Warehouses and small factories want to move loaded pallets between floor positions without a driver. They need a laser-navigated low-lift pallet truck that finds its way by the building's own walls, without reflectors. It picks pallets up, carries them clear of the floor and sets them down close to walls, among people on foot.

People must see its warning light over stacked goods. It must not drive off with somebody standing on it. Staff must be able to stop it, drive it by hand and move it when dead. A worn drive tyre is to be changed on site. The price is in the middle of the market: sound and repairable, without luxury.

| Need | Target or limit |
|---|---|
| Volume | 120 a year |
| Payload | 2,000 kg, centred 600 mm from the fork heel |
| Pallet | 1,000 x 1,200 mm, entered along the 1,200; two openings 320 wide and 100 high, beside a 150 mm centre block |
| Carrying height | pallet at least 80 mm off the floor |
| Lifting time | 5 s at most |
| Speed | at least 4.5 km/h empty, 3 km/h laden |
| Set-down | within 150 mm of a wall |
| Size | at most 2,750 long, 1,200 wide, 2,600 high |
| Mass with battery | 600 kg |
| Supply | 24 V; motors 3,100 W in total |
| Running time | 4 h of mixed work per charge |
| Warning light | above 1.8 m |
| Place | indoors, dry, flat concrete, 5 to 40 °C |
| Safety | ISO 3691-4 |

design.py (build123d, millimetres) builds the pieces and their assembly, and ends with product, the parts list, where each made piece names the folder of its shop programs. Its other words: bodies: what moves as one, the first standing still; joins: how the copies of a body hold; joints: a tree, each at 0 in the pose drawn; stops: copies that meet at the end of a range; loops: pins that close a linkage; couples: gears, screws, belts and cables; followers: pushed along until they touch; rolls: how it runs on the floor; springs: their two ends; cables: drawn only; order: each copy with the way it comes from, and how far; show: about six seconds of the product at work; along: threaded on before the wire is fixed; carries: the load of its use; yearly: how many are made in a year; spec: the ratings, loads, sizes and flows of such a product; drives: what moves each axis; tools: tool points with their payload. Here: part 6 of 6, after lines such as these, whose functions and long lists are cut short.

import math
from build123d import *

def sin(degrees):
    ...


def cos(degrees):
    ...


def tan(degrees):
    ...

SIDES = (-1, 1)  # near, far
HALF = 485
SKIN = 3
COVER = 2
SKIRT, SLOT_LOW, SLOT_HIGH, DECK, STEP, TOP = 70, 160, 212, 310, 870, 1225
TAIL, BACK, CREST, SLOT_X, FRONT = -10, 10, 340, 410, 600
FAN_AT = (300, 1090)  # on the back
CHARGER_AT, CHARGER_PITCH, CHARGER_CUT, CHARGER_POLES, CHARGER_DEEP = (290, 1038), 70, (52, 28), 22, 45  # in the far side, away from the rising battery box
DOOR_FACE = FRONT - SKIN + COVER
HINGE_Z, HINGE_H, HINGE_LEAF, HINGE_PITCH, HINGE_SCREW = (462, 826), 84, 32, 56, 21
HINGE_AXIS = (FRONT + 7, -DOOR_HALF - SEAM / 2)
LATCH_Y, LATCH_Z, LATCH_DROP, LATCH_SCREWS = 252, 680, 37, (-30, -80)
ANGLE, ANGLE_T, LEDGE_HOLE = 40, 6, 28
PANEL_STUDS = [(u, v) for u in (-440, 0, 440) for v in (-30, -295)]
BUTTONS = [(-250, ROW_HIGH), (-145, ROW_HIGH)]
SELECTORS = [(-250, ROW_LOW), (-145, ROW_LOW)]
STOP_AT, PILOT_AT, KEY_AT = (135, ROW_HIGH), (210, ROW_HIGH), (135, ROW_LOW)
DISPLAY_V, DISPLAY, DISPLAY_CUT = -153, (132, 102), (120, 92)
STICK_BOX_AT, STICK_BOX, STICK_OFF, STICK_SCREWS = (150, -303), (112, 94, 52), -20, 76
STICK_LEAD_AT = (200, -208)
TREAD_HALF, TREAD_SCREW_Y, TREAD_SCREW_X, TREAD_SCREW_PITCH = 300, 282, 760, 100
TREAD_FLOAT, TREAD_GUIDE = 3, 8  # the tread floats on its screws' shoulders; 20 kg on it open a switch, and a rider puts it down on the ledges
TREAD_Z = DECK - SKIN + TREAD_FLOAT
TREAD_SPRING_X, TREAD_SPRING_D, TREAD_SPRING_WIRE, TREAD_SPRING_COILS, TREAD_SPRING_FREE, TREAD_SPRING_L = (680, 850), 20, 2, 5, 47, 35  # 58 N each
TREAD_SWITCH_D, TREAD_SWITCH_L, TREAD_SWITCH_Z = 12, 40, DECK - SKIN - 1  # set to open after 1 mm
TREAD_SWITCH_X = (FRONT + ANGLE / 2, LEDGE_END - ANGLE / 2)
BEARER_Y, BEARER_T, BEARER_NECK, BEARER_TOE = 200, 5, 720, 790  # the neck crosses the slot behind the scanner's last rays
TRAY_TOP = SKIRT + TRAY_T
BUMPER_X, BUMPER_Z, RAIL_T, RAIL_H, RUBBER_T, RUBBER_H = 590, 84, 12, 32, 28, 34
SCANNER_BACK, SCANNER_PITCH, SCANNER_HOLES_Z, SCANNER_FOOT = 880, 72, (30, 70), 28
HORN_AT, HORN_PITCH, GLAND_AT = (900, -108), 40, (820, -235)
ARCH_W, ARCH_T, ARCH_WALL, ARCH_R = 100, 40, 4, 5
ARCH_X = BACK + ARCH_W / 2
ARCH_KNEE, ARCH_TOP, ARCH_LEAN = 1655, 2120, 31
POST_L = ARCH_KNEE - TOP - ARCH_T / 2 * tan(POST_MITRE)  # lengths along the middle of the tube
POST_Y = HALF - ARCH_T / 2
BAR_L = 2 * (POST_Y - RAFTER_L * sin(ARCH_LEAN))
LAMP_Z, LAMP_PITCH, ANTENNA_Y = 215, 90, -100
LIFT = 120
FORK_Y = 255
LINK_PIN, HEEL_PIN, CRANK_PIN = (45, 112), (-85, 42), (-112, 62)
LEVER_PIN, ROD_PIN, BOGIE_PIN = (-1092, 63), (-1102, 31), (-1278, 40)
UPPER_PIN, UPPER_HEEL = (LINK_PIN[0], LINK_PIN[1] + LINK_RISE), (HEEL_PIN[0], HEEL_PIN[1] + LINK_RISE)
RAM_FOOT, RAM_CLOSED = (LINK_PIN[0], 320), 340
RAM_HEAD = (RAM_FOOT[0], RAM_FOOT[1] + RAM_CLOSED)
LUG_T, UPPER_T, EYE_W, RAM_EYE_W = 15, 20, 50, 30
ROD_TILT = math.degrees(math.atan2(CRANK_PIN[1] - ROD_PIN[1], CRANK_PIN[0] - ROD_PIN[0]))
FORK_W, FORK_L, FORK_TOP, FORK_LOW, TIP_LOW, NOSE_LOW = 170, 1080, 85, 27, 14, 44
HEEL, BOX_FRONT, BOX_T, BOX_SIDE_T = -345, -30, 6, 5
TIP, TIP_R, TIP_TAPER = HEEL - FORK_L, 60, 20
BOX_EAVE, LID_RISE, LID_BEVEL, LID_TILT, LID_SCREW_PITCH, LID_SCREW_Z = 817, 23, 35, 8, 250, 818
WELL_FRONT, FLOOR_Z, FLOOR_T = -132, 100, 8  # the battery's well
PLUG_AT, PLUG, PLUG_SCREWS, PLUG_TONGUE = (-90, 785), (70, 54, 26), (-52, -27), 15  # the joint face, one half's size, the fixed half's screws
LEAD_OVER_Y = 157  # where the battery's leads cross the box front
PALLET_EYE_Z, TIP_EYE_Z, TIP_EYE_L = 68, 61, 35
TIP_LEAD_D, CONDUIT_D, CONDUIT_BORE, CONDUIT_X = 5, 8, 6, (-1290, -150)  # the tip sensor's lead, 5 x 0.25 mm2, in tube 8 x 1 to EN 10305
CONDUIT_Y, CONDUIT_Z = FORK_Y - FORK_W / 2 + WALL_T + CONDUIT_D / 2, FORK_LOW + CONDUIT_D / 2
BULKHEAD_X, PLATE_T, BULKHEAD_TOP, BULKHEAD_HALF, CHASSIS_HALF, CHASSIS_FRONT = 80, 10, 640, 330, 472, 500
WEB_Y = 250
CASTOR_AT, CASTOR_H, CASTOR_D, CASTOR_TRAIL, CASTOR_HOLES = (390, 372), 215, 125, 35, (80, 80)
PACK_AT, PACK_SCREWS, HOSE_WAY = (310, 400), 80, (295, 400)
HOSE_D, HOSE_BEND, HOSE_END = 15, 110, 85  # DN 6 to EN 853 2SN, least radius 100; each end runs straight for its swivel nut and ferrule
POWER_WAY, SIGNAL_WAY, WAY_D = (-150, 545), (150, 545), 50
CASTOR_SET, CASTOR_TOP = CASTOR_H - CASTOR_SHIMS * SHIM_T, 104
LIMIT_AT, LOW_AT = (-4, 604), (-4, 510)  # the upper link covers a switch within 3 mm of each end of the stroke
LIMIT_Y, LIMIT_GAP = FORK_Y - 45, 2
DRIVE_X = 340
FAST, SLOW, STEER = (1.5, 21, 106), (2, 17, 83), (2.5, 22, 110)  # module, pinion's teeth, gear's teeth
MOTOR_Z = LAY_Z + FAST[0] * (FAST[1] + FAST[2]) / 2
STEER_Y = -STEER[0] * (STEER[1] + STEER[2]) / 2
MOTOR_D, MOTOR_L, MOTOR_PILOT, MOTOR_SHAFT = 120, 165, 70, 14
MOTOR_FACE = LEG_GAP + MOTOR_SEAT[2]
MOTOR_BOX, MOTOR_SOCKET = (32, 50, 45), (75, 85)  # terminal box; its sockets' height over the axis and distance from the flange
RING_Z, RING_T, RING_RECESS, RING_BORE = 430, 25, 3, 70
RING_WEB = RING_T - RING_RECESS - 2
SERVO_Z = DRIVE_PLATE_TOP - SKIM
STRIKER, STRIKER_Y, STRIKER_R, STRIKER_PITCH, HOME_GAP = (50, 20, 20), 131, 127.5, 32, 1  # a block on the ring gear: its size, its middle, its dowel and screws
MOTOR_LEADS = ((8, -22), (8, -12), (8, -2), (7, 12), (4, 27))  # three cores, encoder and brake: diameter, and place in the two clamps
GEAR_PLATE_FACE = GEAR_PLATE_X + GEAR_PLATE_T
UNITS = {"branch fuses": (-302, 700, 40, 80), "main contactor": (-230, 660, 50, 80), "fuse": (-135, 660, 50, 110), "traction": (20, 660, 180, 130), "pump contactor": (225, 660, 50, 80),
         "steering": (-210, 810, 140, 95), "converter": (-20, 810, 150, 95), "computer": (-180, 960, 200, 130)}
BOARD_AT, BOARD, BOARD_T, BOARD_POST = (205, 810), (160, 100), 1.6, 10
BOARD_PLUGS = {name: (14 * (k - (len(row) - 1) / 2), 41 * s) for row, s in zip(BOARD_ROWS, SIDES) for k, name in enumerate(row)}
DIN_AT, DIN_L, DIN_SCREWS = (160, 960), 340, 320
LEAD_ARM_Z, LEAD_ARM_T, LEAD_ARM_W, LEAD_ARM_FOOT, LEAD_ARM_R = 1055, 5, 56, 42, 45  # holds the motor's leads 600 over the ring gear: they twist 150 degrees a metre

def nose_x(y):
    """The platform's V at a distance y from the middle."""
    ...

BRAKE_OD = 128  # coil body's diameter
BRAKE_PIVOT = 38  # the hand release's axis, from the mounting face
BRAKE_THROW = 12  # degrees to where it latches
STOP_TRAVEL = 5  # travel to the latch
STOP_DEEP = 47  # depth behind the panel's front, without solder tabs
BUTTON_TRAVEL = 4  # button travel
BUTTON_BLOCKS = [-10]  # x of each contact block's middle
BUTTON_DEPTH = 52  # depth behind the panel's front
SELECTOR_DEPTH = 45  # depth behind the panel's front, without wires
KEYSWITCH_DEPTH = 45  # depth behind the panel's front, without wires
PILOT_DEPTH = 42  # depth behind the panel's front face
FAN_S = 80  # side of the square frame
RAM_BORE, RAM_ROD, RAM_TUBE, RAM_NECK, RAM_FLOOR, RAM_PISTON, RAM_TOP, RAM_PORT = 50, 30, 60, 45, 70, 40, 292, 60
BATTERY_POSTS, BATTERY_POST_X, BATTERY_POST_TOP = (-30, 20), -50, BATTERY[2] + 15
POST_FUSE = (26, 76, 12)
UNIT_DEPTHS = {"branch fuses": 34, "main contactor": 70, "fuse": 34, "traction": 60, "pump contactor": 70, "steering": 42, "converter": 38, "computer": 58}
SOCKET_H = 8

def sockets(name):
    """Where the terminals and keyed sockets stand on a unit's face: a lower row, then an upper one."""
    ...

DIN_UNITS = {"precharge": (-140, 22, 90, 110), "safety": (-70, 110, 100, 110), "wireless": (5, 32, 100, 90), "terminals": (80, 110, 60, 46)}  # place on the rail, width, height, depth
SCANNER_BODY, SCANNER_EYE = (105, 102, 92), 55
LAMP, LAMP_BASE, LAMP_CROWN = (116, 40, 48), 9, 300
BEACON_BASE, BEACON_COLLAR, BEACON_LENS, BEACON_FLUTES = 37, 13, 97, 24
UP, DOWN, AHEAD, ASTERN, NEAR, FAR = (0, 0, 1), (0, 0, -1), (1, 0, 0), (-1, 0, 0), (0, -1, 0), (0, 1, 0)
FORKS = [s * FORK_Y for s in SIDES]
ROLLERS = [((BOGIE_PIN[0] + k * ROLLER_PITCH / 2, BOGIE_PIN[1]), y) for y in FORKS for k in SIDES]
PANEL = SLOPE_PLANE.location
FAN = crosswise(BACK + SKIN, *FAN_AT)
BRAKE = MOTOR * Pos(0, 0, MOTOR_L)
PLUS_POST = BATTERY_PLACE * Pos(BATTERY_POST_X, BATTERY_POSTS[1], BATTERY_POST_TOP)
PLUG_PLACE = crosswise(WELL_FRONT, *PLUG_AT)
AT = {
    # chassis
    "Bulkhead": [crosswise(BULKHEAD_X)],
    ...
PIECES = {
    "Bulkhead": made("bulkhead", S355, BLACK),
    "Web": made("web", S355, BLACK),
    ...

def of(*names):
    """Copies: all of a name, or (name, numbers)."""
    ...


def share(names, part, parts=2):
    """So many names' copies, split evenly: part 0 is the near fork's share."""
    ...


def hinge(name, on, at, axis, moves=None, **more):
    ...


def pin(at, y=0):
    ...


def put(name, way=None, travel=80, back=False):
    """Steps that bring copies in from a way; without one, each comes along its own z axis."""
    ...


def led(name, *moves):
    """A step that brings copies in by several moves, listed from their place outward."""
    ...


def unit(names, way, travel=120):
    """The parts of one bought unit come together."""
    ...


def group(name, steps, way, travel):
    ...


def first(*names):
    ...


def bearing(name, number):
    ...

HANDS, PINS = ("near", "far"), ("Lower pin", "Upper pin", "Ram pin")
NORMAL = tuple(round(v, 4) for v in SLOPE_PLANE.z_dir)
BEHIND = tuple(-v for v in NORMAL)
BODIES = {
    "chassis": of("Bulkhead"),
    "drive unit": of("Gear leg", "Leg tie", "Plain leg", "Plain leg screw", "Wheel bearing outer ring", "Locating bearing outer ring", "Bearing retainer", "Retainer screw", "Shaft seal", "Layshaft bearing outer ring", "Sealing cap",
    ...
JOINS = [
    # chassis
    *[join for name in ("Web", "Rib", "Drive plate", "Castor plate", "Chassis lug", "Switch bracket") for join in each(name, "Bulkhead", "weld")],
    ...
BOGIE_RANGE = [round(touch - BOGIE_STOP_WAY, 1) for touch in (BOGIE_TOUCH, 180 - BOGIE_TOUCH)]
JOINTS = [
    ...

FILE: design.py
    hinge("brake release", "drive unit", (BRAKE * Pos(0, 0, BRAKE_PIVOT)).position, DOWN, range=[0, BRAKE_THROW], holds_by=["Brake lever-1", "Brake body-1"]),  # behind door and sill; by the brake's own latch
    hinge("cylinder", "chassis", pin(RAM_FOOT), FAR),
    {"name": "lift", "type": "slide", "on": "cylinder", "moves": "ram", "at": pin(RAM_HEAD), "axis": list(UP), "range": [0, LIFT]},
    *[hinge(f"{hand} {link} link", "chassis", pin(at, y), FAR) for hand, y in zip(HANDS, FORKS) for link, at in (("lower", LINK_PIN), ("upper", UPPER_PIN))],
    hinge("heel", "near lower link", pin(HEEL_PIN, FORKS[0]), FAR, "fork frame"),
    *[joint for hand, y, s in zip(HANDS, FORKS, SIDES) for joint in (
        hinge(f"{hand} rod", f"{hand} lower link", pin(CRANK_PIN, y), FAR),
        hinge(f"{hand} lever", "fork frame", pin(LEVER_PIN, y), FAR),
        hinge(f"{hand} bogie", f"{hand} lever", pin(BOGIE_PIN, y), FAR, range=BOGIE_RANGE),  # passive: the floor keeps it level
        hinge(f"{hand} castor", "chassis", (CASTOR_AT[0], s * CASTOR_AT[1], CASTOR_SET), UP),
        hinge(f"{hand} castor wheel", f"{hand} castor", (CASTOR_AT[0] - CASTOR_TRAIL, s * CASTOR_AT[1], CASTOR_D / 2), FAR))],
    *[hinge(f"roller {k + 1}", f"{HANDS[k // 2]} bogie", pin(at, y), FAR) for k, (at, y) in enumerate(ROLLERS)],
    {"name": "battery plug", "type": "slide", "on": "fork frame", "moves": "battery plug", "at": list((PLUG_PLACE * Pos(0, 0, PLUG[2] / 2)).position), "axis": list(FAR), "range": [0, PLUG_TONGUE - 1], "comes_out": True},
    hinge("latch", "door", (DOOR_FACE, LATCH_Y, LATCH_Z), AHEAD, range=[0, 90], holds_by=["Latch handle-1", "Latch housing-1"]),  # by the latch's own detent
    hinge("door", "chassis", (*HINGE_AXIS, HINGE_Z[0]), UP, range=[-110, 0], after={"latch": 90}, holds_by="hand"),
    {"name": "tread", "type": "slide", "on": "chassis", "moves": "tread", "at": [TREAD_SCREW_X, TREAD_SCREW_Y, TREAD_Z], "axis": list(DOWN), "range": [0, TREAD_FLOAT]},
    *[{"name": f"tread switch {k + 1}", "type": "slide", "on": "chassis", "moves": f"tread switch {k + 1}", "at": [x, 0, TREAD_SWITCH_Z], "axis": list(DOWN), "range": [0, TREAD_Z - TREAD_SWITCH_Z]} for k, x in enumerate(TREAD_SWITCH_X)],
    {"name": "emergency stop", "type": "slide", "on": "chassis", "moves": "emergency stop", "at": list(AT["Emergency stop head"][0].position), "axis": list(BEHIND), "range": [0, STOP_TRAVEL]},  # it latches, and a twist lets it go
    *[{"name": f"{hand} button", "type": "slide", "on": "chassis", "moves": f"{hand} button", "at": list(at.position), "axis": list(BEHIND), "range": [0, BUTTON_TRAVEL]} for hand, at in zip(HANDS, AT["Button cap"])],
    *[hinge(f"{hand} selector", "chassis", at.position, NORMAL, range=[-90, 0]) for hand, at in zip(HANDS, AT["Selector handle"])],
    hinge("key", "chassis", AT["Key switch lock"][0].position, NORMAL, range=[-90, 0]),
    {"name": "joystick", "type": "ball", "on": "chassis", "moves": "joystick", "at": list(AT["Joystick"][0].position), "axis": list(UP), "range": [-18, 18]},  # a gimbal that doesn't turn about the stick
    hinge("fan", "chassis", FAN.position, AHEAD),
]

LOOPS = [{"between": [a, b], "at": at, "axis": list(FAR)} for a, b, at in (
    ("ram", "fork frame", pin(RAM_HEAD)),
    ("far lower link", "fork frame", pin(HEEL_PIN, FORKS[1])),
    *[(f"{hand} upper link", "fork frame", pin(UPPER_HEEL, y)) for hand, y in zip(HANDS, FORKS)],
    *[(f"{hand} rod", f"{hand} lever", pin(ROD_PIN, y)) for hand, y in zip(HANDS, FORKS)])]


def one_by_one(name, way=None, travel=80, back=False):
    return [{**step, "put": [copy]} for step in put(name, way, travel, back) for copy in step["put"]]


def panel_device(name, front, behind):
    """A 22 mm device: its head from the front, nut and contacts from behind."""
    steps = []
    for number in range(1, len(AT[f"{name} nut"]) + 1):
        steps += unit([(f"{name} {part}", [number]) for part in front], NORMAL, 60)
    return steps + [step for part in behind for step in put(f"{name} {part}", BEHIND, 60)]

def roller_steps(k):
    tread, core, axle, shims = share(("Roller tread", "Roller core", "Roller axle", "Roller shim"), k, len(ROLLERS))
    return [*first(tread, core), *unit(bearing("Roller", 2 * k + 1), NEAR, 40), *unit(bearing("Roller", 2 * k + 2), FAR, 40), *put(axle, FAR, 100), *put(shims, travel=20)]


def linkage_steps(k):
    """One fork's bogie, lever, rod and lower link, built on the bench."""
    near, far = ({name: (name, [2 * k + n]) for name in ("Bogie plate", "Lever arm", "Lever boss", "Lower link")} for n in (1, 2))
    own = lambda name: share([name], k)[0]
    bogie = [*first(near["Bogie plate"]), *[step for n in (0, 1) for step in group(f"roller {2 * k + n + 1}", roller_steps(2 * k + n), FAR, 30)], *put(far["Bogie plate"], FAR, 30),
             *put(own("Axle spring pin"), UP, 40), *put(own("Bogie bush"), travel=20)]
    tip, heel = ([*first(own(name)), *put(own(f"{name} bush"), travel=60)] for name in ("Rod eye", "Heel eye"))
    rod = [*first(own("Pull rod")), *put(own("Rod nut"), back=True, travel=70), *put(own("Heel nut"), back=True, travel=70),
           *group(f"{HANDS[k]} tip eye", tip, (-cos(ROD_TILT), 0, -sin(ROD_TILT)), 50), *group(f"{HANDS[k]} heel eye", heel, (cos(ROD_TILT), 0, sin(ROD_TILT)), 50)]
    link = [*first(own("Link spacer")), *put(near["Lower link"], NEAR, 20), *put(far["Lower link"], FAR, 20), *put(own("Lower link bush"), travel=25)]
    return [*first(own("Lever bridge")), *put(near["Lever arm"], NEAR, 20), *put(far["Lever arm"], FAR, 20), *put(near["Lever boss"], DOWN, 50), *put(far["Lever boss"], DOWN, 50), *put(own("Lever bush"), travel=25), *put(own("Bogie stop pin"), travel=30),
            *group(f"{HANDS[k]} bogie", bogie, DOWN, 90), *put(own("Stub pin"), travel=35),
            *group(f"{HANDS[k]} rod", rod, DOWN, 60), *put(own("Rod pin"), FAR, 140),
            *group(f"{HANDS[k]} lower link", link, AHEAD, 90), *put(own("Crank pin"), FAR, 90)]


def outward(name, travel):
    """Pins go in from the nearer side of the truck."""
    return [step for copy, way in zip(share([name], 0) + share([name], 1), (NEAR, FAR)) for step in put(copy, way, travel)]


CHASSIS_STEPS = [
    *first("Bulkhead"), *put("Web", AHEAD), *put("Nose tie", DOWN), *put("Rib", AHEAD), *put("Drive plate", UP), *outward("Castor plate", 80), *outward("Gusset", 80), *put("Chassis lug", ASTERN), *put("Switch bracket", ASTERN),
    *put("Stop pin", UP, 60), *put("Bulkhead grommet", AHEAD, 20),
]
ELECTRIC_STEPS = [
    *first("Electrical plate"), *put("Plate grommet", AHEAD, 20), *put("Plate stay", ASTERN, 20), *put(("Stay screw", (1, 2)), travel=30),
    *[step for name in ("Main contactor", "Main fuse", "Branch fuses", "Traction drive", "Pump contactor", "Steering drive", "Converter", "Navigation computer") for step in put(name, AHEAD, 30)],
    *group("rail", [*first("DIN rail"), *[step for name in ("Precharge relay", "Safety controller", "Wireless client", "Terminal strip") for step in put(name, FAR, 340)]], AHEAD, 30),  # their clips also snap on from the front
    *[step for name in ("Unit screw", "Standoff", "IO board", "Board screw", "Lead arm", "Lead arm screw") for step in put(name, AHEAD, 30)], *put("Upper lead clamp", UP, 20),
]
MOTOR_STEPS = [
    *first("Traction motor case", "Traction motor shaft"), *put("Motor key", UP, 20), *put("Motor pinion", FAR, 30), *put("Motor circlip", FAR, 20),
    *put("Brake key", ASTERN, 20), *unit(("Brake body", "Brake plate", "Brake rotor", "Brake lever"), NEAR, 50), *put("Brake circlip", NEAR, 40), *put("Brake screw"),
]
RING_STEPS = [*first("Ring gear"), *group("striker", [*first("Striker"), *put(("Dowel", (7,)), DOWN, 30)], UP, 30), *put("Striker screw", travel=50), *put("Lower lead clamp", UP, 30)]
DRIVE_STEPS = [  # every screw is set with thread locker; cover and motor go on with liquid gasket
    *first("Gear leg"), *put("Leg tie", NEAR, 30), *put(("Dowel", (1, 2)), FAR, 30), *put(("Dowel", (3, 4)), UP, 30), *put(("Dowel", (5, 6)), NEAR, 30), *put("Shaft seal", NEAR, 30),
    *unit(bearing("Locating", 1), FAR, 30), *put("Bearing retainer", FAR, 20), *put("Retainer screw", travel=20), *put("Wheel shaft", NEAR, 100), *put("Locating circlip", FAR, 80),
    *group("layshaft", [*first("Layshaft"), *put("Fast gear key", UP, 20), *put("Fast gear", NEAR, 50), *unit(bearing("Layshaft", 1), NEAR, 30)], FAR, 80),
    *put("Slow gear key", UP, 20), *put("Slow gear", FAR, 60), *put("Slow gear circlip", FAR, 20),
    *unit(bearing("Layshaft", 2), FAR, 30), *put("Sealing cap", NEAR, 30),  # the bearing goes on against an anvil that stands through the leg, where the cap then sits
    *put("Gear cover", FAR, 80), *put("Gear cover screw"), *put("Drain plug", travel=20), *put("Level plug", travel=20), *put("Breather plug", travel=20),
    *unit(bearing("Wheel", 1), NEAR, 40), *put("Shaft circlip", NEAR, 20), *unit(("Wheel hub", "Tyre"), NEAR, 130), *put("Wheel screw"), *put("Plain leg", NEAR, 40), *put("Plain leg screw", travel=50),
    *group("traction motor", MOTOR_STEPS, NEAR, 170), *led(("Motor screw", (1, 2)), (0, -135, 0), (-100, 0, 0)), *led(("Motor screw", (3, 4)), (0, -135, 0), (100, 0, 0)),
    *group("ring gear", RING_STEPS, UP, 30), *put("Leg screw", travel=50),
    *unit(("Slewing bearing outer ring", "Slewing bearing inner ring"), UP, 40), *put("Outer ring screw", travel=50), *put("Pilot ring", UP, 20),
]
SERVO_STEPS = [*first("Steering servo case", "Steering servo output"), *put("Steering key", FAR, 20), *put("Steering pinion", DOWN, 50), *put("Steering circlip", DOWN, 20)]
FRAME_STEPS = [
    *first("Box floor"), *put("Box front", UP), *put("Heel lug", AHEAD, 250), *put("Spine", AHEAD), *put("Beam", AHEAD), *put("Frame lug", AHEAD), *put("Fork wall", DOWN), *put("Doubler", DOWN),
    *put("Fork nose", ASTERN), *put("Fork deck", UP), *put("Box back", UP, 800), *outward("Box side", 40), *put("Skid", DOWN), *put("Conduit", DOWN), *put("Battery guide", UP, 760),
    *put("Pallet sensor", ASTERN), *put("Pallet sensor nut"), *put("Tip sensor", ASTERN), *put("Tip sensor nut", travel=50), *put("Edge trim", UP, 20),
    *[step for k, hand in enumerate(HANDS) for step in group(f"{hand} linkage", linkage_steps(k), DOWN, 250)],
    *outward("Lever pin", 190), *put("Keeper screw", travel=50), *put(("Link shim", range(11, 15)), DOWN, 50),
    *put(("Lower pin", (3,)), NEAR, 160), *put(("Lower pin", (4,)), FAR, 160), *put(("Pin circlip", range(11, 15)), travel=8),
    *unit(("Battery plug", "Free plug"), AHEAD, 30), *put("Plug screw", travel=40),
]
PANEL_STEPS = [
    *first("Control panel"), *put("Panel stud", NORMAL, 20),
    *panel_device("Button", ("barrel", "cap"), ("nut", "blocks")), *panel_device("Selector", ("head", "handle"), ("nut", "contacts")), *panel_device("Key switch", ("head", "lock"), ("nut", "contacts")),
    *panel_device("Emergency stop", ("body", "head"), ("nut", "contacts")), *panel_device("Fault lamp", ("body",), ("nut",)),
    *unit(("Display case", "Display glass"), NORMAL, 50), *put("Display clamp", BEHIND, 40),
]
UNDER_LEDGE = [[0, 0, 10], [-130, 0, 0], [0, 0, 260]]  # down between the cross ledges, then forward
CABINET_STEPS = [
    *first("Hood"), *put(("Tab", range(9, 15)), travel=20), *put("Door stop", ASTERN, 20), *put("Back", ASTERN),
    *[step for k, (side, out, inward) in enumerate((("Near side", NEAR, FAR), ("Far side", FAR, NEAR)))
      for step in group(side.lower(), [*first(side), *put(("Tab", range(4 * k + 1, 4 * k + 5)), inward, 20), *put(("Mount", [k + 1]), inward, 20)], out, 500)],
    *put("Tray", DOWN), *put("Tray nose", AHEAD), *led("Bearer", (100, 0, 0), (0, 0, 260)),
    *put("Ledge", UP), *put("Cross ledge", UP), *put("Deck", UP), *put("Post", UP), *one_by_one("Rafter", UP), *put("Top bar", UP),
    *put("Post grommet", DOWN, 20), *unit(("Bumper rail", "Bumper rubber"), AHEAD, 450), *put("Bumper screw", travel=20), *put("Bumper gland", UP, 20), *led("Horn", *UNDER_LEDGE),
    {"group": "scanner", "steps": [*first("Scanner body", "Scanner hood"), *put("Scanner bracket", ASTERN, 20), *put("Scanner screw", travel=20)]}, {"put": ["@scanner"], "path": UNDER_LEDGE}, *put("Tray screw", travel=20),
    *[step for k in (0, 1) for step in unit(share(("Tread switch body", "Tread switch plunger"), k), UP, 60)], *put("Tread switch nut", travel=36),
    *group("panel", PANEL_STEPS, NORMAL, 80), *[{"put": [name], "path": [[20 * v for v in BEHIND], [-100, -0.5 * u, 0], [0, 0, -1200]]} for name, (u, _) in zip(of("Panel nut"), PANEL_STUDS)],
    *unit(("Fan frame", "Fan rotor"), AHEAD, 30), *outward("Fan nut", 20), *put("Fan screw", travel=20), *led("Charging socket", (0, -100, 0), (0, 0, -1100)), *put("Socket screw", travel=20),
    *put("Joystick grommet", UP, 20), *unit(("Joystick box", "Joystick"), UP, 20), *put("Joystick screw", travel=20),
    *[step for k, way in enumerate((NEAR, FAR)) for step in unit(share(("Post lamp base", "Post lamp lens"), k), way, 20)], *put("Lamp screw", travel=60),
    *put("Beacon base", UP, 20), *put("Beacon screw", UP, 60), *put("Beacon lens", UP, 80), *put("Antenna", UP, 20), *put("Post strip", travel=20), *put("Rafter strip", travel=20), *put("Bar strip", travel=20), *put("Strip screw", travel=20),
]
DOOR_STEPS = [
    *first("Door"), *[step for k in (0, 1) for step in unit(share(("Hinge frame leaf", "Hinge door leaf"), k), AHEAD, 20)], *put(share(["Hinge screw"], 1)[0], travel=20),
    *unit(("Latch housing", "Latch handle"), AHEAD, 20), *put("Latch screw", travel=20),
]
ORDER = [
    *CHASSIS_STEPS,
    *put("Plate spacer", AHEAD, 20), *group("electrical plate", ELECTRIC_STEPS, AHEAD, 500), *put("Plate screw", travel=40),
    *put("Home switch", UP), *put("Home switch nut"), *put("Power pack", FAR, 60), *put("Power pack screw", travel=40),
    *group("drive unit", DRIVE_STEPS, DOWN, 500), *put("Inner ring screw", travel=50),
    *group("steering servo", SERVO_STEPS, UP, 90), *put("Servo screw", travel=40),
    *one_by_one("Castor shim", DOWN, 20), *[step for k in (0, 1) for step in unit(share(("Castor top", "Castor fork", "Castor wheel"), k), DOWN, 160)], *put("Castor screw", travel=30),
    *unit(("Lift cylinder barrel", "Lift cylinder rod"), ASTERN, 80), *put(("Link shim", (9, 10)), ASTERN, 50), *put(("Ram pin", (1,)), NEAR, 80),
    *[step for k, hand in enumerate(HANDS) for step in group(f"{hand} upper link", [*first(*share(["Upper link"], k)), *put(share(["Upper link bush"], k)[0], FAR, 30)], ASTERN, 80)],
    *put(("Link shim", range(5, 9)), UP, 60), *put(("Upper pin", (1,)), NEAR), *put(("Upper pin", (2,)), FAR),
    *group("fork frame", FRAME_STEPS, ASTERN, 250), *put(("Link shim", range(1, 5)), DOWN, 60),
    *led(("Link shim", range(15, 19)), (0, 0, 70), (45, 0, 0), (0, 0, 400)), *put(("Link shim", (19, 20)), UP, 60),
    *put(("Lower pin", (1,)), NEAR, 130), *put(("Lower pin", (2,)), FAR, 130), *put(("Upper pin", (3,)), NEAR, 130), *put(("Upper pin", (4,)), FAR, 130), *put(("Ram pin", (2,)), NEAR, 80), *put(("Pin circlip", [*range(1, 11), *range(15, 21)]), travel=8),
    *put("Lift limit switch", NEAR), *put("Limit switch nut"),
    *one_by_one("Nose shim", UP, 20), *group("cabinet", CABINET_STEPS, UP, 1100), *[{"put": of(*share(["Mount screw"], k)), "path": [[0, 0, 130], [0, 100 * s, 0]]} for k, s in enumerate(SIDES)],
    *[step for name in ("Nose washer", "Nose screw") for step in led(name, (0, 0, 350), (500, 0, 0))], *put("Stay washer", ASTERN, 20), *put(("Stay screw", (3, 4)), travel=30),
    *put("Battery", UP, 760), *put("Battery fuse", UP, 30), *put("Battery fuse screw", travel=40), *put("Lid", UP, 60), *put("Lid screw", travel=20),
    *put("Tread spring", UP, 50), *group("tread", [*first("Tread plate"), *put("Tread nose", DOWN, 20)], UP, 120), *put("Tread screw", travel=20), *put("Sill", AHEAD, 20), *put("Sill knob", travel=20),
    *group("door", DOOR_STEPS, AHEAD, 40), *led(share(["Hinge screw"], 0)[0], (-130, 0, 0), (0, -250, 0)), *led("Latch tongue", (-130, 0, 0), (0, 300, 0)),
    *put("Side cover", travel=20), *put("Hatch", UP, 20), *put("Cover screw", travel=20),
    *put("Spare key", NORMAL, 40), {"put": ["Key ring-1"], "in_place": "threaded"},
]


def run(d, body, corners, radius=None):
    """A cable's points on one body, with each corner bent to a radius, or else to 3.3 diameters."""
    spots = [Vector(corner) for corner in corners]
    ways = [(b - a).normalized() for a, b in zip(spots, spots[1:])]
    marks = [(spots[0], ways[0])]
    for spot, before, after in zip(spots[1:], ways, ways[1:]):
        leg = (radius or 3.3 * d) * tan(before.get_angle(after) / 2)
        marks += [(spot - before * leg, before), (spot + after * leg, after)]
    return [[body, [round(v, 2) for v in spot], [round(v, 4) for v in way]] for spot, way in marks + [(spots[-1], ways[-1])]]


def cable(d, colour, *corners, start=None, radius=None):
    """A cable on the chassis; start is the body and the corners that it comes from, across a free loop."""
    return {"d": d, "finish": f"{colour} rubber", "through": (run(d, *start) if start else []) + run(d, "chassis", corners, radius)}


def socket(name, number, up=0):
    y, z = sockets(name)[number]
    return (GEAR_PLATE_FACE + UNIT_DEPTHS[name] + SOCKET_H, UNITS[name][0] + y, UNITS[name][1] + z + up)


def din_socket(name, column, row):
    y, width, high, deep = DIN_UNITS[name]
    return (GEAR_PLATE_FACE + deep - 4, DIN_AT[0] + y + 11 * (column - (width // 11 - 1) / 2), DIN_AT[1] + row * (high - 24) / 2)


def board_socket(name):
    return (GEAR_PLATE_FACE + BOARD_POST + BOARD_T, BOARD_AT[0] + BOARD_PLUGS[name][0], BOARD_AT[1] + BOARD_PLUGS[name][1])


def into(end, out, level=None):
    """The last corners before a socket on the electrical plate: at x = out, from a level if one is given."""
    return [(out, end[1], z) for z in (level, end[2]) if z is not None] + [end]


def patch(d, colour, a, b, out):
    return cable(d, colour, a, (out, *a[1:]), *into(b, out))


def from_panel(d, at, depth, end, out, aside=0):
    start, clear = ((PANEL * Pos(at[0] + aside, at[1], COVER - z)).position for z in (depth, depth + 35))
    across = [(out, clear.Y, clear.Z)] if abs(clear.Y - end[1]) > 10 * d else []
    return cable(d, "grey", start, clear, *across, *into(end, out, clear.Z))


def down_post(side, x, end, out, knees=True):
    """Inside the arch on one side, down through the hood and across to a socket."""
    arch = [(x, side * BAR_L / 2, ARCH_TOP - ARCH_T / 2), (x, side * POST_Y, TOP + POST_L)]
    return [*(arch if knees else []), (x, side * POST_Y, LOOM_Z), (x, end[1], LOOM_Z), *into(end, out, LOOM_Z)]


def from_nose(y, z, end, out, level=730):
    """Under the front wall, up behind the door and across to a socket."""
    across = [(out, y, level)] if abs(y - end[1]) > 40 else []
    return [(RISER_X, y, z), (RISER_X, y, level), *across, *into(end, out, level)]


def tread_lead(number, end):
    """From a tread switch, over the scanner's plane into its blind sector, and in under the front wall."""
    x, y, tail, low, over = TREAD_SWITCH_X[number], end[1], TREAD_SWITCH_Z - TREAD_SWITCH_L - 8, SLOT_HIGH - 12, end[2] + 42
    way = [(x, 0, tail - 18), (BEARER_NECK, y, tail - 18), (FRONT + ANGLE, y, low)] if number else [(x, 0, low), (x, y, low)]
    return cable(4, "yellow", (x, 0, tail), *way, *from_nose(y, low, (232, y, over), 310, 775), *into(end, 232))


def through_bulkhead(y, z, end, out):
    """From the lift's bay through the signal leads' grommet and up to a socket."""
    y, z = SIGNAL_WAY[0] + y, SIGNAL_WAY[1] + z
    return [(50, y, z), (out, y, z), *into(end, out)]


def lift_switch_lead(at, y, z, end, out):
    tail = FORK_Y - UPPER_T / 2 - LIMIT_GAP - 63
    return cable(4, "grey", (at[0], tail, at[1]), (at[0], SIGNAL_WAY[0] + y, at[1]), *through_bulkhead(y, z, end, out))


def tip_lead(side, end, out):
    """Round the rollers, through the conduit, up the box front and in a loop to the chassis."""
    y, wall, back, rise = side * FORK_Y, side * CONDUIT_Y, TIP + TIP_EYE_L + 26, FRAME_LOOM_Y + 8 * side
    corners = [(TIP + TIP_EYE_L + 9, y, TIP_EYE_Z), (back, y, TIP_EYE_Z), (back, y - side * 49, TIP_EYE_Z), (CONDUIT_X[0] - 16, wall, CONDUIT_Z),
               (FRAME_LOOM_X, wall, CONDUIT_Z), (FRAME_LOOM_X, wall, FORK_TOP), (FRAME_LOOM_X, rise, FORK_TOP), (FRAME_LOOM_X, rise, 400)]
    return cable(TIP_LEAD_D, "yellow", *through_bulkhead(5 * side - 3, -11, end, out), start=("fork frame", corners))


def battery_lead(colour, post, rise, side, end, out):
    wall, z = WELL_FRONT + PLUG[2] / 2, PLUG_AT[1] + 13 * side
    x, over, plug_end = PLUS_POST.position.X, LEAD_OVER_Y - 8 * side, PLUG_AT[0] + PLUG[0]
    corners = [(x, post, PLUS_POST.position.Z + rise), (x, post, 720), (-235, over, 770 + 20 * side), (-215, over, BOX_EAVE + 16), (wall, over, BOX_EAVE + 16), (wall, over - 45, BOX_EAVE + 10 + 4 * side)]
    to_plug = run(10, "fork frame", corners)[:-1] + run(10, "battery plug", [(wall, plug_end + 10, z), (wall, plug_end, z)])
    y, way = -205 - 7 * side, POWER_WAY[0] - 11 * side
    drop = ("fork frame", [(wall, PLUG_AT[0] - PLUG[0], z), (wall, y, z), (-50, y, z - 15), (-50, -188 - 7 * side, 430)])
    return [{"d": 10, "finish": f"{colour} rubber", "through": to_plug}, cable(10, colour, (35, way, 490), (35, way, POWER_WAY[1]), (out, way, POWER_WAY[1]), *into(end, out), start=drop)]


def charging_lead(d, colour, pole, end, out, level):
    """From the charging socket down the far side to a level, and across to a socket."""
    x, y, z = CHARGER_AT[0] + pole * CHARGER_POLES / 2, HALF - SKIN - CHARGER_DEEP, CHARGER_AT[1]
    down = [(x, y - 28, z), (x, y - 28, level)] if level < z else []
    return cable(d, colour, (x, y, z), *down, (x, end[1], level), *into(end, out, level))


def motor_lead(number, colour, end, corners=None):
    """Up the steering axis from clamp to clamp, where it twists, then over and down to the drive."""
    d, x = MOTOR_LEADS[number][0], DRIVE_X + MOTOR_LEADS[number][1]
    over, aside, z = LEAD_ARM_Z + 32, LEAD_ARM_R + 11, MOTOR_Z + MOTOR_SOCKET[0]
    start = [*(corners or [(x, MOTOR_FACE - MOTOR_SOCKET[1], z)]), (x, 0, z), (x, 0, RING_Z + RING_WEB + 2)]
    return cable(d, colour, (x, 0, LEAD_ARM_Z - LEAD_ARM_T - 2), (x, 0, over), (x, aside, over), (x, aside, end[2] + 120), (x, end[1], end[2] + 50), (x, *end[1:]), end, start=("drive unit", start))


LOOM_Z, RISER_X, FRAME_LOOM_X, FRAME_LOOM_Y = 1170, 555, WELL_FRONT + 10, 120
BRAKE_LEAD_Y, BRAKE_LEAD_X, BRAKE_LEAD_Z = MOTOR_FACE - MOTOR_L - 26, DRIVE_X + BRAKE_OD / 2 + 16, MOTOR_Z + MOTOR_SOCKET[0]
PACK_Y, PACK_TOP = WEB_Y + PLATE_T + 60, PACK_AT[1] + 204
BUMPER_LEAD_X, SCANNER_LEAD_Z = nose_x(GLAND_AT[1]) + RAIL_T / 2, TRAY_TOP + 20

CABLES = [
    # battery and power
    *battery_lead("red", BATTERY_POSTS[1] + 50, POST_FUSE[2] + 16, 1, socket("fuse", 0), 215), *battery_lead("black", BATTERY_POSTS[0], 0, -1, socket("traction", 0), 228),
    charging_lead(7, "red", -1, socket("fuse", 1), 230, 668), charging_lead(7, "black", 1, socket("traction", 7, -6), 254, 650),
    patch(10, "red", socket("fuse", 2), socket("main contactor", 3), 228),
    patch(10, "red", socket("main contactor", 1), socket("traction", 1), 252),
    patch(8, "red", socket("main contactor", 0), socket("branch fuses", 0), 222), patch(8, "red", socket("branch fuses", 3), socket("pump contactor", 0), 238),
    cable(8, "red", socket("pump contactor", 1), (PACK_AT[0], *socket("pump contactor", 1)[1:]), (PACK_AT[0], PACK_Y - 22, PACK_TOP + 34), (PACK_AT[0], PACK_Y - 22, PACK_TOP)),
    cable(8, "black", (PACK_AT[0], PACK_Y + 22, PACK_TOP), (PACK_AT[0], PACK_Y + 22, 660), *into(socket("traction", 0, 5), 236, 660)),
    patch(5, "red", socket("branch fuses", 2), socket("steering", 0), 212), patch(5, "black", socket("traction", 7, 5), socket("steering", 1), 204),
    patch(4, "red", socket("fuse", 3, -4), socket("converter", 0), 200), patch(4, "black", socket("traction", 7), socket("converter", 1), 196),
    from_panel(4, KEY_AT, KEYSWITCH_DEPTH, socket("converter", 3), 262),
    # precharge, across the main contactor
    patch(3, "red", socket("fuse", 3, 4), din_socket("precharge", 0, -1), 232), patch(3, "red", din_socket("precharge", 1, -1), socket("branch fuses", 1), 268),
    # motors and brake
    *[motor_lead(k, "orange", socket("traction", 4 + k)) for k in range(3)], motor_lead(3, "green", socket("traction", 12)),
    motor_lead(4, "black", socket("traction", 13), [(DRIVE_X + BRAKE_OD / 2 - 3, BRAKE_LEAD_Y, MOTOR_Z), (BRAKE_LEAD_X, BRAKE_LEAD_Y, MOTOR_Z), (BRAKE_LEAD_X, BRAKE_LEAD_Y, BRAKE_LEAD_Z), (DRIVE_X + MOTOR_LEADS[4][1], -105, BRAKE_LEAD_Z)]),
    cable(8, "orange", (DRIVE_X - 41, STEER_Y, SERVO_Z + 170), (268, STEER_Y, SERVO_Z + 170), *into(socket("steering", 2), 268)),
    cable(6, "green", (DRIVE_X - 38, STEER_Y, SERVO_Z + 202), (280, STEER_Y, SERVO_Z + 202), *into(socket("steering", 3), 280)),
    # 24 V for the controls and the drives' logic
    patch(7, "grey", socket("converter", 2), din_socket("terminals", 2, -1), 207), patch(5, "grey", din_socket("terminals", 3, 1), socket("computer", 7), 245),
    patch(5, "grey", din_socket("terminals", 1, 1), din_socket("safety", 9, 1), 248), patch(5, "grey", din_socket("terminals", 2, 1), din_socket("wireless", 1, 1), 224),
    patch(5, "grey", din_socket("terminals", 5, -1), board_socket("supply"), 176),
    patch(5, "grey", din_socket("terminals", 1, -1), socket("traction", 11), 215), patch(4, "grey", din_socket("terminals", 0, -1), socket("steering", 4), 226),
    # CAN and Ethernet
    patch(5, "violet", socket("computer", 3), socket("traction", 9), 212), patch(5, "violet", socket("traction", 8), socket("steering", 7), 220), patch(5, "violet", socket("computer", 4), board_socket("can"), 248),
    patch(6, "blue", socket("computer", 8), din_socket("wireless", 0, 1), 256), patch(6, "blue", socket("computer", 9), din_socket("safety", 1, 1), 244), from_panel(6, (0, DISPLAY_V), 30, socket("computer", 0), 240, -45),
    cable(9, "black", (STICK_LEAD_AT[0] - 10, STICK_BOX_AT[1] + STICK_BOX[1] / 2 + 8, TOP + 36), (*STICK_LEAD_AT, TOP + 46), (*STICK_LEAD_AT, TOP - 110), *into(din_socket("terminals", 8, 1), 200, TOP - 110)),
    patch(5, "violet", din_socket("terminals", 7, 1), socket("computer", 6), 268),
    cable(6, "blue", (SCANNER_BACK + 12, SCANNER_BODY[1] / 2, SCANNER_LEAD_Z), (SCANNER_BACK + 12, 170, SCANNER_LEAD_Z), *from_nose(170, SCANNER_LEAD_Z, socket("computer", 1), 300, 745)),
    # stop circuit: inputs
    cable(6, "yellow", (SCANNER_BACK + 26, SCANNER_BODY[1] / 2, SCANNER_LEAD_Z), (SCANNER_BACK + 26, 180, SCANNER_LEAD_Z), *from_nose(180, SCANNER_LEAD_Z, din_socket("safety", 6, -1), 290, 760)),
    cable(6, "black", (BUMPER_LEAD_X, GLAND_AT[1], BUMPER_Z - RAIL_H / 2), (BUMPER_LEAD_X, GLAND_AT[1], 46), (*GLAND_AT, 46), (*GLAND_AT, 138), (HORN_AT[0] - 55, -155, TRAY_TOP + 8),
          *from_nose(-155, TRAY_TOP + 8, din_socket("safety", 5, -1), 290)),
    from_panel(6, STOP_AT, STOP_DEEP, din_socket("safety", 4, 1), 274, 5),
    from_panel(4, BUTTONS[0], BUTTON_DEPTH, din_socket("safety", 2, 1), 276, BUTTON_BLOCKS[0]), from_panel(4, SELECTORS[0], SELECTOR_DEPTH, din_socket("safety", 3, 1), 284),
    patch(4, "yellow", din_socket("terminals", 6, 1), din_socket("safety", 6, 1), 241),
    patch(5, "green", socket("traction", 3), din_socket("safety", 3, -1), 260), patch(5, "green", socket("steering", 5), din_socket("safety", 0, -1), 252),
    tip_lead(-1, din_socket("safety", 7, -1), 255), tip_lead(1, din_socket("safety", 8, -1), 255),
    charging_lead(4, "yellow", 0, din_socket("safety", 8, 1), 232, CHARGER_AT[1]),
    tread_lead(0, din_socket("safety", 5, 1)), tread_lead(1, din_socket("safety", 7, 1)),
    # stop circuit: outputs
    patch(4, "yellow", din_socket("safety", 2, -1), socket("main contactor", 2), 246), patch(4, "yellow", din_socket("safety", 1, -1), socket("steering", 6), 240), patch(4, "yellow", din_socket("safety", 4, -1), socket("traction", 10), 240),
    patch(4, "yellow", din_socket("safety", 9, -1), board_socket("safe"), 245), patch(3, "yellow", din_socket("safety", 0, 1), din_socket("precharge", 0, 1), 232),
    # outputs of the board
    cable(4, "black", (PACK_AT[0] - 20, PACK_Y + 108, PACK_AT[1]), (PACK_AT[0] - 20, PACK_Y + 126, PACK_AT[1]), (PACK_AT[0] - 20, PACK_Y + 126, 715), *into(board_socket("valve"), 165, 715)),
    patch(4, "black", board_socket("pump"), socket("pump contactor", 3), 208),
    cable(4, "black", (HORN_AT[0] - 13, HORN_AT[1], TRAY_TOP + 64), *from_nose(-180, TRAY_TOP + 64, board_socket("horn"), 274, 738)),
    *[cable(4, "black", (ARCH_X, s * (HALF + LAMP_BASE), TOP + LAMP_Z), (ARCH_X, s * POST_Y, TOP + LAMP_Z), *down_post(s, ARCH_X, board_socket(f"{hand} lamp"), 234, False)) for hand, s in zip(HANDS, SIDES)],
    cable(4, "black", (ARCH_X, 0, ARCH_TOP + BEACON_BASE), (ARCH_X, 0, ARCH_TOP - 28), *down_post(1, ARCH_X + 14, board_socket("beacon"), 234)),
    cable(4, "black", (ARCH_X, ANTENNA_Y, ARCH_TOP - 8), (ARCH_X, ANTENNA_Y, ARCH_TOP - 28), *down_post(-1, ARCH_X - 14, din_socket("wireless", 0, -1), 250)),
    from_panel(4, PILOT_AT, PILOT_DEPTH, board_socket("fault lamp"), 226),
    cable(3, "black", (BACK + SKIN + 2, FAN_AT[0], FAN_AT[1] - FAN_S / 2), (BACK + SKIN + 2, FAN_AT[0], 1025), (75, FAN_AT[0], 1025), (75, FAN_AT[0], 1090), *into(board_socket("fan"), 200, 1090)),
    # inputs of the board
    lift_switch_lead(LIMIT_AT, 6, 9, board_socket("lift limit"), 160), lift_switch_lead(LOW_AT, 13, -2, board_socket("lift low"), 166),
    cable(4, "grey", (DRIVE_X, STRIKER_R, RING_Z + RING_T + STRIKER[2] + HOME_GAP + 63), (DRIVE_X, STRIKER_R, 700), *into(board_socket("home"), 205, 700)),
    cable(4, "grey", *through_bulkhead(-4, 2, board_socket("pallet"), 150),
          start=("fork frame", [(HEEL + 63, 0, PALLET_EYE_Z), (HEEL + 100, 0, PALLET_EYE_Z), (-190, FRAME_LOOM_Y, FLOOR_Z - 8), (FRAME_LOOM_X, FRAME_LOOM_Y, FLOOR_Z - 8), (FRAME_LOOM_X, FRAME_LOOM_Y, 400)])),
    from_panel(4, BUTTONS[1], BUTTON_DEPTH, board_socket("far button"), 282, BUTTON_BLOCKS[0]), from_panel(4, SELECTORS[1], SELECTOR_DEPTH, board_socket("far selector"), 297),
    # pressure hose, DN 6
    cable(HOSE_D, "black", (PACK_AT[0] - 79, PACK_Y, PACK_AT[1]), (RAM_FOOT[0], PACK_Y, PACK_AT[1]), *[(RAM_FOOT[0], 54 + y, RAM_FOOT[1] + RAM_PORT) for y in (HOSE_END, 0)], radius=HOSE_BEND),
]

LEVER_SWING = {0: 0, 30: 9.1, 60: 19.1, 90: 30.1, LIFT: 42.5}  # by lift; the bogies stay level on the floor
LIFTING = [{"move": {"lift": lift, "near bogie": swing, "far bogie": swing}, "seconds": 0.35, "steady": True} for lift, swing in LEVER_SWING.items()]
PAYLOAD, LOAD_CENTRE = 2000, 600
product = {
    "name": "Laser-navigated pallet truck",
    "yearly": 120,
    "pieces": PIECES,
    "bodies": BODIES,
    "joins": JOINS,
    "joints": JOINTS,
    "loops": LOOPS,
    "couples": [
        {"follows": "steering pinion", "drive": "steering", "ratio": -STEER[2] / STEER[1], "between": ["Steering pinion-1", "Ring gear-1"]},
        {"follows": "layshaft", "drive": "traction", "ratio": -SLOW[2] / SLOW[1], "between": ["Layshaft-1", "Slow gear-1"]},
        {"follows": "traction rotor", "drive": "layshaft", "ratio": -FAST[2] / FAST[1], "between": ["Motor pinion-1", "Fast gear-1"]},
    ],
    "stops": [*[{"joint": "lift", "at": at, "between": ["Lift cylinder rod-1", "Lift cylinder barrel-1"]} for at in (0, LIFT)],
              *[{"joint": f"{hand} bogie", "at": at, "between": [f"Bogie plate-{2 * k + 1}", f"Bogie stop pin-{2 * k + 1}"]} for k, hand in enumerate(HANDS) for at in BOGIE_RANGE],
              *[{"joint": "tread", "at": at, "between": ["Tread plate-1", stop]} for at, stop in ((0, "Tread screw-1"), (TREAD_FLOAT, "Ledge-1"))]],
    "followers": [{"joint": f"tread switch {number}", "between": [f"Tread switch plunger-{number}", "Tread plate-1"], "toward": -1} for number in (1, 2)],
    "springs": [{"copy": name, "from": ["chassis", list(seat.position)], "to": ["tread", list((seat * Pos(0, 0, TREAD_SPRING_L)).position)]} for name, seat in zip(of("Tread spring"), AT["Tread spring"])],
    "drives": [
        {"joint": "traction", "by": ["Traction motor case-1", "Traction motor shaft-1"], "rated": 112, "peak": 280, "speed": 730, "brake": True},
        {"joint": "steering", "by": ["Steering servo case-1", "Steering servo output-1"], "rated": 195, "peak": 480, "speed": 100, "brake": False},
        {"joint": "lift", "by": ["Lift cylinder barrel-1", "Lift cylinder rod-1"], "rated": 31000, "peak": 31400, "speed": 30, "brake": True},  # the check valve holds it, and its load lowers it
    ],
    "tools": [{"on": f"Fork deck-{k + 1}", "at": [HEEL - LOAD_CENTRE, y, FORK_TOP], "payload_kg": PAYLOAD / 2} for k, y in enumerate(FORKS)],
    "rolls": {"along": list(AHEAD), "driven_by": "traction", "wheels": [["traction", "Tyre-1"], *[[f"{hand} castor wheel", f"Castor wheel-{k + 1}"] for k, hand in enumerate(HANDS)],
                                                                      *[[f"roller {k + 1}", f"Roller tread-{k + 1}"] for k in range(len(ROLLERS))]]},
    "carries": [{"on": of("Fork deck"), "newtons": 9.81 * PAYLOAD}],

    # Lithium iron phosphate battery 24 V 160 Ah, isolated from the frame, with a 200 A fuse on its plus post; 35 mm2 by its plug, the 160 A fuse and the main contactor: traction drive
    #   (80 A, peak 200 A; three cores of 16 mm2 to the motor, encoder, brake 1.25 A); 30 A fuse, 6 mm2, steering drive (22 A, peak 60 A; 3 x 2.5 mm2 to the motor,
    #   encoder); 80 A fuse, 16 mm2, pump contactor and pump (65 A). The charging socket (50 A, 10 mm2) has a 63 A fuse on the battery's side of the main contactor.
    #   The precharge relay fills the drives' capacitors through 10 ohm (2.4 A) before that contactor closes.
    # Control rail: 20 A fuse, converter 24 V 12 A, which the key switch turns on, terminal strip: computer with display and joystick (2 A), safety controller with
    #   scanner and tip sensors (1.5 A), wireless client (0.3 A), IO board (3 A), both drives' logic with encoders and brake (2.3 A), which stays up in every stop.
    # Safety controller, two channels. In: emergency stop, bumper, scanner, both tip sensors, both tread switches, the charging socket's pilot contacts, reset (near button),
    #   manual mode (near selector), the joystick's enabling button (by the terminal strip), and both encoders and the brake release's contact, looped through the drives;
    #   Ethernet to the computer. Out: both drives' safe torque off, which drops the brake; two contacts in series that feed the lowering valve and the pump contactor's coil
    #   (the board's "safe" socket, 1.2 A); main contactor's coil; precharge relay; the scanner's field, by speed, steering angle and mode.
    #   It holds travel forks first and by joystick to 0.3 m/s.
    #   Without a driver, the computer travels forks first only in places entered in its map.
    #   Emergency stop, bumper and a plug in the charging socket open all outputs until they are clear and reset is pressed.
    #   Backing off: in manual mode, while reset and the enabling button are both held, bumper and scanner let the joystick drive forks first, and only so, at 0.1 m/s.
    #   A rider on the tread stops travel and steering, and bars automatic mode until the tread is empty and reset is pressed; the joystick still works in manual mode.
    #   The scanner stops travel platform first and pivoting, by the motor, and then takes the torque off, with the main contactor shut.
    #   The tip sensors act on travel forks first alone, never on valve, pump or driving away: at 300 mm they slow it to 0.1 m/s, and at 200 mm they stop it within 30 mm.
    #   A 1,200 pallet overhangs the tips by 120, so it is entered, lifted and set down 100 from a wall with no muting.
    #   A dead truck is pushed, or towed by its nose ties, with the brake's lever latched, which keeps the torque off; the valve's hand override lowers the load.
    # IO board, on CAN: lowering valve and pump contactor's coil (both from "safe", which it reads back), horn, beacon, two post lamps, fault lamp and fan out;
    #   forks up, forks down, home switch, pallet sensor, far button and far selector in.
    "cables": CABLES,
    "order": ORDER,
    "show": [
        {"move": {"traction": -200}, "seconds": 1.4, "steady": True},
        *LIFTING[1:],
        {"move": {"traction": 0}, "seconds": 1.1},
        {"move": {"steering": 90}, "seconds": 0.9},
        {"move": {"steering": 0}, "seconds": 0.9},
        *LIFTING[-2::-1],
    ],
    "spec": {"grams": 600000, "volts": 24, "watts": 3100},
}
